**Background**
An ICP mass spectrometer measures trace metals in acidified samples. A capillary sample line carries the sample from the switching valve to the glass nebulizer. The laboratory changes it by hand when it blocks or carries over. Users damage valve ports by overtightening, and old sample trapped at the joints spoils the next result.

**Goals**
- Serve a routed run of 650 mm, with some slack for handling.
- Hold less than 45 µL, and lose less than 2.5 bar with water at 1 mL/min and 20 °C.
- Leave less than 2 µL of unswept space at either joint.
- Work at 3 bar.
- Connect and disconnect without tools, with no more than 25 N along the glass.
- Never load the valve port with more than 0.5 N m, whoever tightens it.

**Constraints**
- Valve port: 1/4-28 UNF with a flat floor 6.4 to 8.5 mm deep. Whatever lands on the floor must be under 5.2 mm across.
- Neighbouring ports leave room for a head of 10 mm diameter.
- Nebulizer: a plain glass arm, 4 mm in diameter and straight for 13 mm, with a 0.25 mm channel and an end edge rounded to 0.2 mm. The glass can't be altered.
- Sample and rinse: dilute nitric acid, water and ethanol, at 5 to 60 °C. No metal anywhere in the line, and nothing that leaches trace metals may touch the sample.
- Packed in a flat pouch of 100 x 150 mm.
- 3,000 a year, at a making cost of no more than 25 euros each.
- The maker is a small shop for precision plastic parts. Besides simple bench fixtures, the budget covers two dedicated tools, each with no more than one sliding insert. Assembly is bench work by hand.

## Design

**What the run asks of the bore**

Bore and length settle both volume and pressure loss. I add about 100 mm to the 650 mm run, so that a hand can draw the line off the glass without straining it. The finished length is 751 mm.

| Bore | Volume at 751 mm | Loss at 1 mL/min | Result |
|---|---|---|---|
| 0.20 mm | 24 µL | 3.2 bar | Too much loss; 2.8 bar even at 650 mm |
| 0.25 mm | 37 µL | 1.3 bar | Chosen |
| 0.30 mm | 53 µL | 0.6 bar | Too much volume; 46 µL even at 650 mm |

The loss is 128 x viscosity x length x flow / (pi x bore^4). The tube is a stock 1/16 inch capillary, 1.59 mm outside. I buy it to ±0.025 mm on the bore.

**Holding on to smooth glass**

At 3 bar the liquid pushes the line off the arm with 0.3 MPa x 12.6 mm² = 3.8 N. The joint must hold that for months, yet come off with less than 25 N.

| Way to hold the arm | Verdict |
|---|---|
| Rubber sleeve | Springy, but the sample touches rubber, which can leach metals |
| Plain PTFE socket, lightly tight | Inert, but PTFE creeps and the grip fades |
| PTFE socket with a thin sleeve, pressed from outside by rubber rings | Inert inside, springy outside; chosen |

The bore is 3.98 mm, so the arm stretches it by 0.5%. Over 7.3 mm the socket is turned down to 5 mm, which leaves a sleeve wall of 0.51 mm. Four stock O-rings, 3.55 x 1.8 mm in FKM, sit there, stretched about 23% at the cord's centre line. Each pulls with roughly 2.5 MPa x (1.23 - 1/1.23²) x 2.54 mm² = 3.6 N. Together they press on the glass with 4 x 2 pi x 3.6 = 90 N, which at a friction of 0.08 gives 7 N. That part of the grip outlasts the PTFE's, though FKM slackens somewhat too. With new rings it is nearly twice the liquid's push.

The arm goes in 12.5 mm, so its end reaches the flat floor 0.5 mm before its straight length runs out. Its last 2.8 mm sit in the solid grip behind the sleeve, so the thin sleeve is not alone in taking a sideways knock. The mouth tapers at 10 degrees a side through the 2.4 mm lip.

**No pocket where the tube meets the glass**

A gap of 0.5 mm over the arm's whole face would hold 6 µL. So the arm lands on the floor, and the tube's end is flanged to 2.5 x 0.8 mm and drawn flush into a 2.45 mm seat in the floor. The flange also stops the tube pulling out. Behind it a 1.5 mm land, 4 mm long, squeezes the 1.59 mm tube and seals on it. PFA suits the tube because it can be flanged hot.

**Sealing on the port's floor without twisting the tube**

A one-piece screw and seal would turn its sealing face on the floor and drag the tube round. I split them. A ferrule stands still on the floor and the screw turns behind it. The ferrule is 5.1 mm across, under the port's limit. Its nose is a cone of 12 degrees a side, and the screw's seat opens at 17 degrees, so the seat meets the nose's tip first and closes it on the tube.

**Taking the torque out of the user's hands**

A plain knurled head leaves the torque to the user, and a torque key is a tool. So the head becomes a separate cap that drives the screw through a ratchet.

- The rear of the screw is slotted into two spring arms, each ending in a pawl. The cap has eight notches.
- The pawls stand 0.4 mm into the teeth at the front and 0.6 mm at the rear, because a bent arm tilts and should still bear along its length.
- In the tightening sense the pawls have 60 degree ramps. They ride over the teeth at an estimated 0.27 N m with a friction of 0.2, and 0.345 N m at 0.3.
- In the loosening sense the faces are square, so the cap undoes the screw without slipping.
- The same pawls hook 0.5 mm behind a shoulder and keep the cap on. No extra clip is needed.

At 0.27 N m the screw pushes with about 270 / (0.2 x 6.35) = 213 N. On the ferrule's 13.9 mm² face that is 15 MPa, against 0.3 MPa of liquid.

The cap is 8.7 mm across. Between flute and bore its wall goes down to 0.55 mm, and to less at the chamfered ends.

**Pieces, and where the two tools go**

The screw and cap have slots, pawls and teeth that would take long on a machine, so they get the two moulds. The ferrule and socket are plain round parts and are turned. This split, and stock rings and tube, serve the cost aim.

| Piece | Material | Process | What it asks of the shape |
|---|---|---|---|
| Tube | PFA | Bought capillary, cut, hot-flanged, coiled | Stock size; tightest bend radius 25.5 mm |
| Socket | PTFE, which can't be injection moulded | Turned from rod | Sleeve bore and seat in one chucking; land pin-gauged |
| Screw | PEEK | Injection moulded, halves parting along the axis, one sliding pin | Slot and pawls open towards the halves; drafted slot and bore |
| Cap | PEEK | Injection moulded, pulled along the axis | Narrowest at the shoulder, so it opens both ways |
| Ferrule | PEEK | Turned from rod | Plain bore, pin-gauged; sealing face cut last |
| O-ring, 4 off | FKM | Bought | Stock size |

**An order that the flange dictates**

The 2.5 mm flange passes neither the socket's land nor the screw's 1.8 mm bore.

1. Neck the tube's end, draw it through the socket from the rear until it stands clear of the mouth, trim it and flange it there. Draw it back until the flange is flush.
2. Roll the four rings over a cone onto the sleeve.
3. Push the cap over the screw's arms until the pawls snap out. Click it round once and test the torque.
4. Slide the fitting onto the free end, cap first, then the ferrule, cone first.
5. Tighten to the click in a dummy port with the tube on its floor. This crimps the ferrule flush with the tube's end.
6. Test flow and leaks, flush, dry, coil and pack.

**Check against the brief**

| Target | Verdict |
|---|---|
| 650 mm run with slack | Met: 751 mm |
| Under 45 µL | Met: 37 µL; 44.6 µL at the widest bore |
| Under 2.5 bar at 1 mL/min | Not shown yet at 20 °C: 1.3 bar; 2.0 bar at the narrowest bore, which water at 5 °C would raise to about 3 bar. The squeezed spots add to this |
| Under 2 µL unswept at a joint | To be tested. The arm's rounded edge leaves 0.1 µL; at the port, a tube end 0.1 mm short of flush leaves 0.2 µL, and the ferrule's play round the tube up to about 0.4 µL |
| 3 bar | To be tested: about 7 N of friction from new rings against 3.8 N |
| No tools, 25 N at most | No tools: met. Force to be tested: estimated at 14 to 15 N when new, perhaps 20 N when seating or after long storage |
| 0.5 N m at most | To be tested on every fitting |
| Port and glass arm | Nominal sizes met: 1/4-28 thread, 5.1 mm ferrule, 3.98 x 12.5 mm socket. It is only 0.02 mm tight, so tolerances for its bore and the glass must still be agreed |
| 10 mm head | Met: 8.7 mm |
| No metal; no leaching | No metal: met. The sample touches only PFA, PTFE and PEEK; leaching to be tested |
| Dilute acid, water, ethanol, 5 to 60 °C | To be tested, above all the press fits when warm |
| 100 x 150 mm pouch | Met: the coil is about 78 x 126 mm |
| Two tools, one slide each | Met: one pin in the screw's tool, none in the cap's |
| 25 euros at 3,000 a year | Not costed, which must be done before release; served by the two moulds, two turned parts and stock rings and tube |

**What I accept, and what is still open**

- The click torque is sensitive: 0.05 mm of pawl overlap may shift it by about 14%.
- A port only 6.4 mm deep engages just 2 turns of thread, against 4.3 at 8.5 mm. Over half of pi x 5.4 x 1.8 mm², 213 N is 14 MPa of shear, which PEEK bears; the port's material is still to be asked.
- A seized fitting is a risk: the arms may begin to yield at about 0.4 N m when undone. Undoing after months in a port must be measured; if it comes near, arms and ramps must be redrawn.
- The socket lets go of a blocked nebulizer at roughly 6 to 12 bar. That spares the glass but spills sample. Acid or ethanol could then hit a user's eyes, so I release the line only for an instrument whose pump has a proven pressure cut-out, set at 4 bar. The buyer has yet to confirm one. A setting of 4 bar clears the working 3 bar, and the liquid then pushes with 0.4 MPa x 12.6 mm² = 5 N, against about 7 N of friction from new rings. Before release, tests must show that aged, warm sockets stay on a blocked arm at the highest pressure that the cut-out lets through.
- A sideways pull stays an open fault: 10 N on the front groove may stress the thin sleeve's root to about 7 MPa, and on the rear one to about 13, against a yield of about 10. Even from the front groove it bends the glass at its shoulder with 10 x 15.5 / 6.3 = 25 MPa, where about 7 is usually allowed. The socket needs a side support on the nebulizer's mount, which isn't in the model yet and is to be tested.
- The bore narrows in the socket's land and under the ferrule's nose; the flow test must show by how much. The land takes 0.22 mm² off the tube's section and the nose 0.10 mm², and the bore has only 0.05 mm², so it could close at either. The tube must be drawn down to fit the land, or the land opened, and the nose must close less if the test shows a choke there.
- Concentrated acids attack PEEK, so the line is for dilute acid only.

design.py (build123d, millimetres) builds the pieces and their assembly, and ends with product, the parts list, where each made piece names the folder of its shop programs. Its other words: bodies: what moves as one, the first standing still; joins: how the copies of a body hold; joints: a tree, each at 0 in the pose drawn; holds_by: the pair that keeps a setting, or hand, or load; flexible: thin and springy; stops: copies that meet at the end of a range; followers: pushed along until they touch; order: each copy with the way it comes from, and how far; show: about six seconds of the product at work; stands: false if it is held, hung or bolted down; set: formed after fitting; comes_out: pulls right out; prop: only held or worked on; hosted: borne by the machine named in part_of; part_of: the larger machine; limbs: a latch, tab or flap that bends as part of its piece; yearly: how many are made in a year; spec: the ratings, loads, sizes and flows of such a product; tolerances: datums, sizes and fits that matter, by piece.

FILE: design.py
"""Nebulizer sample line: a PFA capillary with a slip-on socket and a torque-limiting 1/4-28 flangeless fitting."""
from math import radians, sin, tan

from build123d import *


# Tube: 1/16 inch capillary, 750 long, in a loose coil
TUBE_D = 1.59
TUBE_BORE = 0.25
LAND_D = 1.5  # where the socket grips the tube and seals on it
FLANGE_D, FLANGE_T = 2.5, 0.8  # hot-formed on the tube, and pressed into the socket's floor
SOCKET_AT, SOCKET_LEAN = (-36, 2.3, 100.2), 9
STRAIGHT = 4  # behind socket and cap
TWIST = 1.6  # at each side of the coil, so that a turn lies beside the last
OVAL_RADII = [(27.5, 49.5), (25.5, 55.5)]  # at the ends and at the sides of each turn
LEAD_IN = [(0, 24, 157), (0, 25, 51), (0, 50, 30)]  # arcs: twist, angle, radius
LEAD_OUT = [(0, 50, 30), (0, 25, 46), (0, 26, 151)]

# Socket: z = 0 at its rear face
SOCKET_D, SOCKET_L, SOCKET_CHAMFER = 7.7, 23.5, 0.5
GRIP_D, GRIP_W, GRIP_FLANK, GRIP_AT = 6.7, 2, 0.5, (3.9, 8.5)
SEAT_FROM, SEAT_L = 13.8, 7.3
SEAT_D, SEAT_FILLET = 5, 0.5
ARM_BORE, ARM_DEPTH = 3.98, 12.5  # lightly tight on the nebulizer's 4 mm sample arm, which reaches on into the grip
MOUTH_ANGLE, TUBE_LEAD_IN = 10, 0.3  # the mouth tapers through the stiff lip
FLANGE_SEAT, LAND_L, TUBE_HOLE = 2.45, 4, 1.65  # behind the land the tube has play
LIP = SOCKET_L - SEAT_FROM - SEAT_L
FLOOR = SOCKET_L - ARM_DEPTH

# Rings: garter springs, outside the liquid; stretched 23%, they press the sleeve on the glass with 1 MPa
RINGS, RING_CORD = 4, 1.8
RING_ID = 3.55  # free, ISO 3601
RING_OD, RING_H, RING_W = 8, 1.55, 1.75  # drawn as they lie on the seat

# Sample arm: the nebulizer's glass inlet, no part of the line; z = 0 at its end, which lands on the socket's floor
ARM_D, ARM_L, ARM_CHANNEL, ARM_EDGE = 4, 13, 0.25, 0.2

# Screw: z = 0 at the front of its collar
THREAD_D, THREAD_PITCH, THREAD_L = 6.35, 0.907, 8.3  # 1/4-28 UNF, for a flat-bottomed valve port
BAND_D, BAND_L = 6, 0.8  # plain, between thread and cap
NOSE_D, NOSE_L = 4.2, 1.2
SCREW_L = THREAD_L + NOSE_L
COLLAR_D, COLLAR_T = 7.1, 2.5  # the cap's journal, which also takes its push
GATE_FLAT = 0.2  # keeps the gate's stub below the journal
SCREW_BORE, SEAT_ANGLE, DRAFT = 1.8, 17, 0.5
SPRING_D, SPRING_HEEL, SLOT_ROOT, SLOT_ANGLE = 6.5, 1.4, 1.6, 4.5  # the slot leaves two spring arms
PAWL_R, PAWL_W, PAWL_LEAD_IN = 3.2, 0.7, 0.3
PAWL_RISE = 0.25  # crest and ramp grow so much to the rear: on the bent arm they bear along their length
RAMP = 60  # the pawl's flat ramp, on which the teeth ride; 90 would lie along the arm's travel
FILLET = 0.15  # rounds pawls and teeth
SLIP_TORQUE = 270  # N mm at a friction of 0.2 (345 at 0.3): each arm gives 0.3 under 21 N, and twists 5 degrees
ARM_ROOT = -COLLAR_T - SLOT_ROOT / 2

# Cap: z = 0 at its front face
CAP_D, CAP_L, CAP_CHAMFER, CAP_DRAFT = 8.7, 11.3, 0.4, 0.8
FLUTES, FLUTE_R, FLUTE_DEPTH = 40, 0.35, 0.12
CAP_BORE, POCKET_L, PLAY, END_PLAY = 5.4, 3.3, 0.1, 0.2
TEETH, CREST_R, ROOT_R, NOTCH_PLAY = 8, 2.8, 3.47, 0.1
FLANK = RAMP + 8  # steeper by what the cap turns before it slips
SHOULDER = POCKET_L - CAP_L
PAWL_FRONT = SHOULDER - END_PLAY

# Ferrule: z = 0 at its sealing face, which lands on the floor of the 1/4-28 port
FERRULE_D, FERRULE_T, FERRULE_CHAMFER = 5.1, 3.2, 0.3
NECK_D, NECK_L = 3.3, 0.7
FERRULE_BORE, FERRULE_LEAD_IN = 1.6, 0.1  # slips on 1/16 inch tube
CONE_L, CONE_ANGLE = 1.7, 12
BITE_D, BITE_L, BITE_RUN = 1.55, 0.5, 1  # the screw's seat closes this much of the nose on the tube
FERRULE_L = FERRULE_T + NECK_L + CONE_L
FACE = SCREW_L + NECK_L + FERRULE_T

# The fitting is drawn slack. In degrees of the screw: from there to tight, and the last of them, which squeeze the ferrule
TIGHT, SQUEEZE = 200, 45
SEATING = TIGHT / 360 * THREAD_PITCH
TURNS = 4.3  # of full thread, when tight, in a port 8.5 deep; 2 in one of 6.4


def slope(length, angle):
    return length * tan(radians(angle))


def point(place, z, y=0):
    return (place * Pos(0, y, z)).position


def oval(end_r, side_r):
    """The arcs of one turn of the coil, from its lowest point."""
    side = [(0, 40, side_r), (TWIST, 40, side_r)]
    return [(0, 50, end_r), *side, (0, 100, end_r), *side, (0, 50, end_r)]


def stations(place):
    """Start, middle and end of each arc of the coil: z runs along the tube, x to the arc's centre."""
    for twist, angle, r in BENDS:
        arc = [place * Rot(Z=twist) * Pos(X=r) * Rot(Y=a) * Pos(X=-r) for a in (0, angle / 2, angle)]
        yield arc
        place = arc[-1]


CONE_TIP_R = NECK_D / 2 - slope(CONE_L, CONE_ANGLE)
CLOSED = (FERRULE_BORE - BITE_D) / 2
BENDS = [*LEAD_IN, *(arc for radii in OVAL_RADII for arc in oval(*radii)), *LEAD_OUT]
FEED_IN, FEED_OUT = FLOOR + STRAIGHT, STRAIGHT + CAP_L + FACE
socket_place = Pos(SOCKET_AT) * Rot(Z=-TWIST / 2) * Rot(Y=SOCKET_LEAN)
tube_start = socket_place * Pos(Z=FLOOR) * Rot(X=180)
coil = list(stations(tube_start * Pos(Z=FEED_IN)))
fitting_place = coil[-1][-1] * Pos(Z=STRAIGHT + CAP_L)


def plain_tube(proud=0):
    """The coil with square ends; it is longer by what becomes the flange."""
    start = tube_start * Pos(Z=-proud)
    with BuildPart() as tube:
        with BuildLine() as path:
            Line(start.position, coil[0][0].position)
            for arc in coil:
                ThreePointArc(*[place.position for place in arc])
            Line(coil[-1][-1].position, point(fitting_place, FACE))
        with BuildSketch(Plane(start)):
            Circle(TUBE_D / 2)
            Circle(TUBE_BORE / 2, mode=Mode.SUBTRACT)
        sweep(path=path.wire())
    return tube.part


def make_tube():
    """Its flange is flush with the socket's floor, its other end with the ferrule's face."""
    with BuildPart() as tube:
        add(plain_tube())
        with BuildSketch(Plane(tube_start)):
            Circle(FLANGE_D / 2)
            Circle(LAND_D / 2, mode=Mode.SUBTRACT)
        extrude(amount=FLANGE_T)
    return tube.part


def make_socket():
    with BuildPart() as socket:
        with BuildSketch():
            Circle(SOCKET_D / 2)
        extrude(amount=SOCKET_L)
        chamfer(socket.edges().filter_by(GeomType.CIRCLE), SOCKET_CHAMFER)
        with BuildSketch(Plane.XZ):
            for z in GRIP_AT:  # finger grooves
                Polygon((GRIP_D / 2, z - GRIP_W / 2), (SOCKET_D / 2, z - GRIP_W / 2 - GRIP_FLANK),
                        (SOCKET_D / 2, z + GRIP_W / 2 + GRIP_FLANK), (GRIP_D / 2, z + GRIP_W / 2), align=None)
            with Locations((SEAT_D / 2, SEAT_FROM)):  # ring seat: it leaves a thin sleeve that seals on the arm
                RectangleRounded(SOCKET_D, SEAT_L, SEAT_FILLET, align=Align.MIN)
        revolve(axis=Axis.Z, mode=Mode.SUBTRACT)
        with Locations(Plane.XY.offset(SOCKET_L)):
            CounterSinkHole(ARM_BORE / 2, ARM_BORE / 2 + slope(LIP, MOUTH_ANGLE), ARM_DEPTH, 2 * MOUTH_ANGLE)
            Hole(FLANGE_SEAT / 2, ARM_DEPTH + FLANGE_T)
            Hole(LAND_D / 2)
        with Locations(-Plane.XY):
            CounterSinkHole(TUBE_HOLE / 2, TUBE_HOLE / 2 + TUBE_LEAD_IN, FLOOR - FLANGE_T - LAND_L, 90)
    return socket.part


def make_ring():
    with BuildPart() as ring:
        with BuildSketch(Plane.XZ):
            with Locations(((RING_OD - RING_H) / 2, 0)):
                Ellipse(RING_H / 2, RING_W / 2)
        revolve(axis=Axis.Z)
    return ring.part


def make_sample_arm():
    """As far as the shoulder of the nebulizer's shell."""
    with BuildPart() as arm:
        with BuildSketch():
            Circle(ARM_D / 2)
        extrude(amount=ARM_L)
        fillet(arm.edges().sort_by(Axis.Z)[0], ARM_EDGE)
        Hole(ARM_CHANNEL / 2)
    return arm.part


def make_ferrule():
    """As crimped: it is turned with a plain bore, slips on the tube, and is closed on it by its own screw in a dummy port."""
    bore_r, tip = FERRULE_BORE / 2, -FERRULE_L
    with BuildPart() as ferrule:
        with BuildSketch(Plane.XZ) as profile:
            Polygon((bore_r, 0), (bore_r, tip + BITE_RUN), (BITE_D / 2, tip + BITE_L), (BITE_D / 2, tip + FERRULE_LEAD_IN),
                    (BITE_D / 2 + FERRULE_LEAD_IN, tip), (CONE_TIP_R - CLOSED, tip),
                    (CONE_TIP_R + slope(BITE_RUN, CONE_ANGLE), tip + BITE_RUN), (NECK_D / 2, tip + CONE_L),
                    (NECK_D / 2, -FERRULE_T), (FERRULE_D / 2, -FERRULE_T), (FERRULE_D / 2, 0), align=None)
            chamfer(profile.vertices().group_by(Axis.X)[-1], FERRULE_CHAMFER)
        revolve(axis=Axis.Z)
    return ferrule.part


def ratchet_outline(ramp, rise, play=0):
    """A pawl or, with play, its notch: a ramp that tightens and a square face that loosens."""
    square, foot = -PAWL_W / 2 - play, CREST_R - 1
    heel = PAWL_W / 2 + slope(PAWL_R - CREST_R, 90 - RAMP) + rise / sin(radians(RAMP)) + play
    return [(square, foot), *((heel + slope(CREST_R - y, 90 - ramp), y) for y in (foot, CAP_D / 2)), (square, CAP_D / 2)]


def screw_bore():
    """Room for the tube, and the seat that closes the ferrule's nose on it."""
    end, mouth_r = ARM_ROOT - 1.5, NECK_D / 2 + PLAY
    tip = FACE - FERRULE_L - SEATING + SQUEEZE / 360 * THREAD_PITCH  # where the seat is as wide as the ferrule's nose
    throat_r = SCREW_BORE / 2 + slope(tip - end, DRAFT)
    seat = [(r, tip + slope(r - CONE_TIP_R + CLOSED, 90 - SEAT_ANGLE)) for r in (throat_r, mouth_r)]
    with BuildPart() as bore:
        with BuildSketch(Plane.XZ):
            Polygon((0, end), (SCREW_BORE / 2, end), *seat, (mouth_r, SCREW_L), (0, SCREW_L), align=None)
        revolve(axis=Axis.Z)
    return bore.part


def make_screw():
    tip_r = CAP_BORE / 2 - PLAY
    with BuildPart() as screw:
        for z, rise in ((PAWL_FRONT, 0), (-CAP_L, PAWL_RISE)):  # a pawl; its front face holds the cap on
            with BuildSketch(Plane.XY.offset(z)) as pawl:
                Polygon(*ratchet_outline(RAMP, rise), align=None)
                Circle(PAWL_R + rise, mode=Mode.INTERSECT)
                fillet(pawl.vertices().sort_by(Axis.Y)[-2:], FILLET)
        loft(ruled=True)
        add(screw.part.rotate(Axis.Z, 180))
        with BuildSketch(Plane.XZ):  # the pawls' lead-in
            Polygon((0, -CAP_L), (ROOT_R - PAWL_LEAD_IN, -CAP_L), (ROOT_R, PAWL_LEAD_IN - CAP_L), (ROOT_R, 0), (0, 0), align=None)
        revolve(axis=Axis.Z, mode=Mode.INTERSECT)
        with BuildSketch(Plane.XZ):  # arms, collar, thread and nose
            Polygon((0, -CAP_L), (tip_r, -CAP_L), (tip_r, SHOULDER), (SPRING_D / 2, -COLLAR_T - SPRING_HEEL), (SPRING_D / 2, -COLLAR_T),
                    (COLLAR_D / 2, -COLLAR_T), (COLLAR_D / 2, 0), (BAND_D / 2, 0), (BAND_D / 2, BAND_L),
                    (THREAD_D / 2, BAND_L), (THREAD_D / 2, THREAD_L), (NOSE_D / 2, SCREW_L), (0, SCREW_L), align=None)
        revolve(axis=Axis.Z)
        with Locations((0, COLLAR_D / 2, -COLLAR_T / 2)):  # gate flat
            Box(COLLAR_D, 2 * GATE_FLAT, COLLAR_T, mode=Mode.SUBTRACT)
        add(screw_bore(), mode=Mode.SUBTRACT)
        with BuildSketch(Plane.YZ) as slot:  # fully round at its root
            with Locations((0, -COLLAR_T)):
                Trapezoid(SLOT_ROOT + 2 * slope(CAP_L, SLOT_ANGLE), CAP_L, 90 - SLOT_ANGLE, align=(Align.CENTER, Align.MAX))
            fillet(slot.vertices().group_by(Axis.Y)[-1], SLOT_ROOT / 2)
        extrude(amount=COLLAR_D, both=True, taper=-DRAFT, mode=Mode.SUBTRACT)
    return screw.part


def make_cap():
    taper = slope(CAP_L, CAP_DRAFT)
    with BuildSketch() as knurl:  # fine and straight
        with PolarLocations(CAP_D / 2 - FLUTE_DEPTH + FLUTE_R, FLUTES):
            Circle(FLUTE_R)
    flutes = [Solid.extrude(flute, Vector(0, 0, -CAP_L) - flute.center().normalized() * taper) for flute in knurl.faces()]
    with BuildPart() as cap:
        with BuildSketch(Plane.XZ) as wall:
            Polygon((CAP_D / 2, 0), (COLLAR_D / 2 + PLAY, 0), (COLLAR_D / 2 + PLAY, -COLLAR_T),
                    (SPRING_D / 2 + PLAY, -COLLAR_T), (SPRING_D / 2 + PLAY, -COLLAR_T - SPRING_HEEL),
                    (CAP_BORE / 2, SHOULDER), (CAP_BORE / 2, -CAP_L), (CAP_D / 2 - taper, -CAP_L), align=None)
            chamfer(wall.vertices().sort_by(Axis.X)[-2:], CAP_CHAMFER)
        revolve(axis=Axis.Z)
        with BuildSketch(Plane.XY.offset(SHOULDER)) as pocket:  # ratchet teeth; the pawls snap out behind the pocket's floor
            with PolarLocations(0, TEETH):
                Polygon(*ratchet_outline(FLANK, PAWL_RISE, NOTCH_PLAY), align=None)
            Circle(ROOT_R, mode=Mode.INTERSECT)
            Circle(CREST_R)
            fillet(pocket.vertices(), FILLET)
        extrude(amount=-POCKET_L, taper=-DRAFT, mode=Mode.SUBTRACT)
        add(flutes, mode=Mode.SUBTRACT)
    return cap.part


if __name__ == "__main__":
    ring = make_ring()
    assembly = Compound(children=[
        Pos() * make_tube(),  # Tube-1
        socket_place * make_socket(),  # Socket-1
        *[socket_place * Pos(Z=SEAT_FROM + SEAT_L * (i + 0.5) / RINGS) * ring for i in range(RINGS)],  # O-ring
        fitting_place * make_screw(),  # Screw-1
        fitting_place * make_cap(),  # Cap-1
        fitting_place * Pos(Z=FACE) * make_ferrule(),  # Ferrule-1
        socket_place * Pos(Z=FLOOR) * make_sample_arm(),  # Sample arm-1
    ])

socket_axis, fitting = Plane(socket_place).z_dir, Plane(fitting_place)
cap_grip, socket_grip = point(fitting_place, -CAP_L / 2, CAP_D / 2), point(socket_place, GRIP_AT[1], GRIP_D / 2)
START, CLICK, BACKLASH = TIGHT - 360 * TURNS, 360 / TEETH, 2
SLEEVE_FRONT, SLEEVE_ROOT = ARM_DEPTH - LIP, SEAT_FROM - FLOOR  # from the socket's floor
PEEK = {"material": "PEEK", "finish": "#bfae98 plastic"}
RING_COPIES = [f"O-ring-{i + 1}" for i in range(RINGS)]
PAWLS = {"pawl 1": 1, "pawl 2": -1}
NUT_ACT = {"joint": "nut", "grip": "Cap-1", "at": cap_grip, "hold": "Tube-1", "source": "worked",
           "by": ["thread friction in the valve port", ["Screw-1", "Ferrule-1"]]}
SOCKET_ACT = {"joint": "socket", "grip": "Socket-1", "at": socket_grip, "hold": "Sample arm-1", "source": "worked",
              "by": [["Socket-1", "Sample arm-1"], *RING_COPIES]}

product = {
    "name": "Nebulizer sample line",
    "yearly": 3000,
    "part_of": "ICP mass spectrometer",
    "stands": False,
    "pieces": {
        "Tube": {"folder": "tube", "material": "PFA", "finish": "#f2f2f2 plastic", "flexible": True, "set": True},  # milky and translucent
        "Socket": {"folder": "socket", "material": "PTFE", "finish": "white plastic"},
        "O-ring": {"bought": f"ORING {RING_ID}x{RING_CORD}", "material": "rubber FKM", "finish": "black rubber"},
        "Screw": {"folder": "screw", **PEEK,
                  "threads": [{"male": True, "d": THREAD_D, "pitch": THREAD_PITCH, "from": [0, 0, THREAD_L], "to": [0, 0, BAND_L]}]},
        "Cap": {"folder": "cap", **PEEK},
        "Ferrule": {"folder": "ferrule", **PEEK},
        "Sample arm": {"bought": f"nebulizer sample arm {ARM_D} x {ARM_L}", "material": "borosilicate glass 3.3", "finish": "clear", "prop": True},
    },
    # The two bores that seal on the tube are pin-gauged.
    "tolerances": {"Socket": {"features": [{"at": [LAND_D / 2, 0, FLOOR - FLANGE_T - LAND_L / 2], "size": "H9"}]},
                   "Ferrule": {"features": [{"at": [FERRULE_BORE / 2, 0, -FERRULE_T], "size": "H9"}]}},
    "bodies": {"nebulizer": ["Sample arm-1"], "line": ["Tube-1", "Socket-1", "Ferrule-1", *RING_COPIES],
               "screw": ["Screw-1"], "cap": ["Cap-1"]},
    # The flange holds the tube in the socket; the screw's seat has closed the ferrule's nose on it.
    "joins": [["Tube-1", "Socket-1", "press"], ["Tube-1", "Socket-1", "stake"], ["Tube-1", "Ferrule-1", "crimp"]],
    "joints": [
        # Friction alone keeps the socket on the glass: its bore is tight, and the rings press its sleeve from outside
        {"name": "socket", "type": "slide", "on": "nebulizer", "moves": "line", "at": point(socket_place, FLOOR), "axis": -socket_axis,
         "range": [0, ARM_DEPTH], "comes_out": True, "holds_by": ["Socket-1", "Sample arm-1"]},
        # The thread's mate is the valve's port. Out of it, the screw spins and slides freely along the whole tube
        {"name": "nut", "type": "screw", "on": "line", "moves": "screw", "at": fitting.origin, "axis": fitting.z_dir,
         "pitch": THREAD_PITCH, "range": [START, TIGHT], "hosted": True, "holds_by": ["Screw-1", "Ferrule-1"]},
        # Square faces lock the cap in the loosening sense. In the other it clicks on without end; one turn is listed
        {"name": "ratchet", "type": "hinge", "on": "screw", "moves": "cap", "at": fitting.origin, "axis": fitting.z_dir,
         "range": [-BACKLASH, 360], "holds_by": ["Screw-1", "Cap-1"]},
    ],
    "stops": [{"joint": "nut", "at": TIGHT, "between": ["Screw-1", "Ferrule-1"]},
              {"joint": "socket", "at": 0, "between": ["Sample arm-1", "Socket-1"]}],
    "limbs": [{"name": name, "of": "Screw-1", "box": [[-ROOT_R, min(0, side * ROOT_R), -CAP_L - 1], [ROOT_R, max(0, side * ROOT_R), ARM_ROOT]],
               "at": point(fitting_place, ARM_ROOT, side * (SLOT_ROOT + SPRING_D) / 4), "axis": fitting.x_dir * -side, "range": [0, 5]}
              for name, side in PAWLS.items()],  # the arms bend along their length, and a quarter further once as the cap snaps on
    "followers": [{"joint": name, "between": [name, "Cap-1"], "toward": -1} for name in PAWLS],
    "order": [
        {"put": ["Socket-1"]},
        # The tube goes right through, is flanged in the open in front of the mouth, and is drawn back into its seat
        {"put": ["Tube-1"], "from": -socket_axis, "travel": FLOOR + 2},
        *[{"put": [copy], "from": socket_axis, "travel": SOCKET_L - SEAT_FROM + RING_CORD} for copy in RING_COPIES],
        {"group": "fitting", "steps": [{"put": ["Screw-1"]}, {"put": ["Cap-1"], "from": -fitting.z_dir, "travel": CAP_L + 1}]},
        {"put": ["@fitting"], "from": fitting.z_dir, "travel": FACE + CAP_L + 1},
        {"put": ["Ferrule-1"], "from": fitting.z_dir, "travel": FERRULE_L + 1},
        {"put": ["Sample arm-1"], "from": socket_axis, "travel": ARM_DEPTH + 1},
    ],
    "show": [{"move": {"socket": ARM_DEPTH, "nut": START}, "seconds": 1.5}, {"move": {"nut": TIGHT}, "seconds": 1.5},
             {"move": {"ratchet": 360}, "seconds": 2, "steady": True}, {"move": {"socket": 0}, "seconds": 1}],
    "spec": {
        "mates": [["Screw-1", "1/4-28 fitting"]],
        "wetted": ["Tube-1", "Socket-1", "Ferrule-1"],
        "meets": ["water", "dilute nitric acid", "ethanol"],
        "range_c": [5, 60],
        "bar": 3,
        "grams": 6,
        "flows": [{"of": "water", "bar": 3, "in": point(fitting_place, FACE - 0.5), "out": point(socket_place, FLOOR - 0.5), "bore": TUBE_BORE}],
        "loads": [{"in": "Tube-1", "bar": 34},  # tube and threaded end only: the socket lets go sooner
                  {"on": "Cap-1", "newtons": 50, "way": -fitting.y_dir, "at": cap_grip},
                  {"on": "Socket-1", "newtons": 15, "way": socket_axis, "at": socket_grip}],
        "acts": [
            {"act": "fitting nut", **NUT_ACT, "from": START, "to": TIGHT, "curve": [[START, 10], [TIGHT - SQUEEZE, 15], [TIGHT, SLIP_TORQUE]]},
            {"act": "tighten to the click", "joint": "ratchet", "from": 0, "to": CLICK, "grip": "Cap-1", "at": cap_grip, "hold": "Screw-1",
             "by": list(PAWLS), "source": "worked",
             "curve": [[0, 0], [4, 0], [12, 90], [20, SLIP_TORQUE], [21, 35], [CLICK - 8, 35], [CLICK - 5, 0], [CLICK, 0]]},
            {"act": "push socket on", **SOCKET_ACT, "from": ARM_DEPTH, "to": 0,
             "curve": [[ARM_DEPTH, 0], [SLEEVE_FRONT, 0], [SLEEVE_ROOT, 11], [0.05, 14], [0, 20]]},
            {"act": "pull socket off", **SOCKET_ACT, "from": 0, "to": ARM_DEPTH,
             "curve": [[0, 15], [SLEEVE_ROOT, 11], [SLEEVE_FRONT, 0], [ARM_DEPTH, 0]]},
            {"act": "undo fitting nut", **NUT_ACT, "from": TIGHT, "to": START, "curve": [[TIGHT, 200], [TIGHT - SQUEEZE, 15], [START, 10]]},
        ],
    },
}
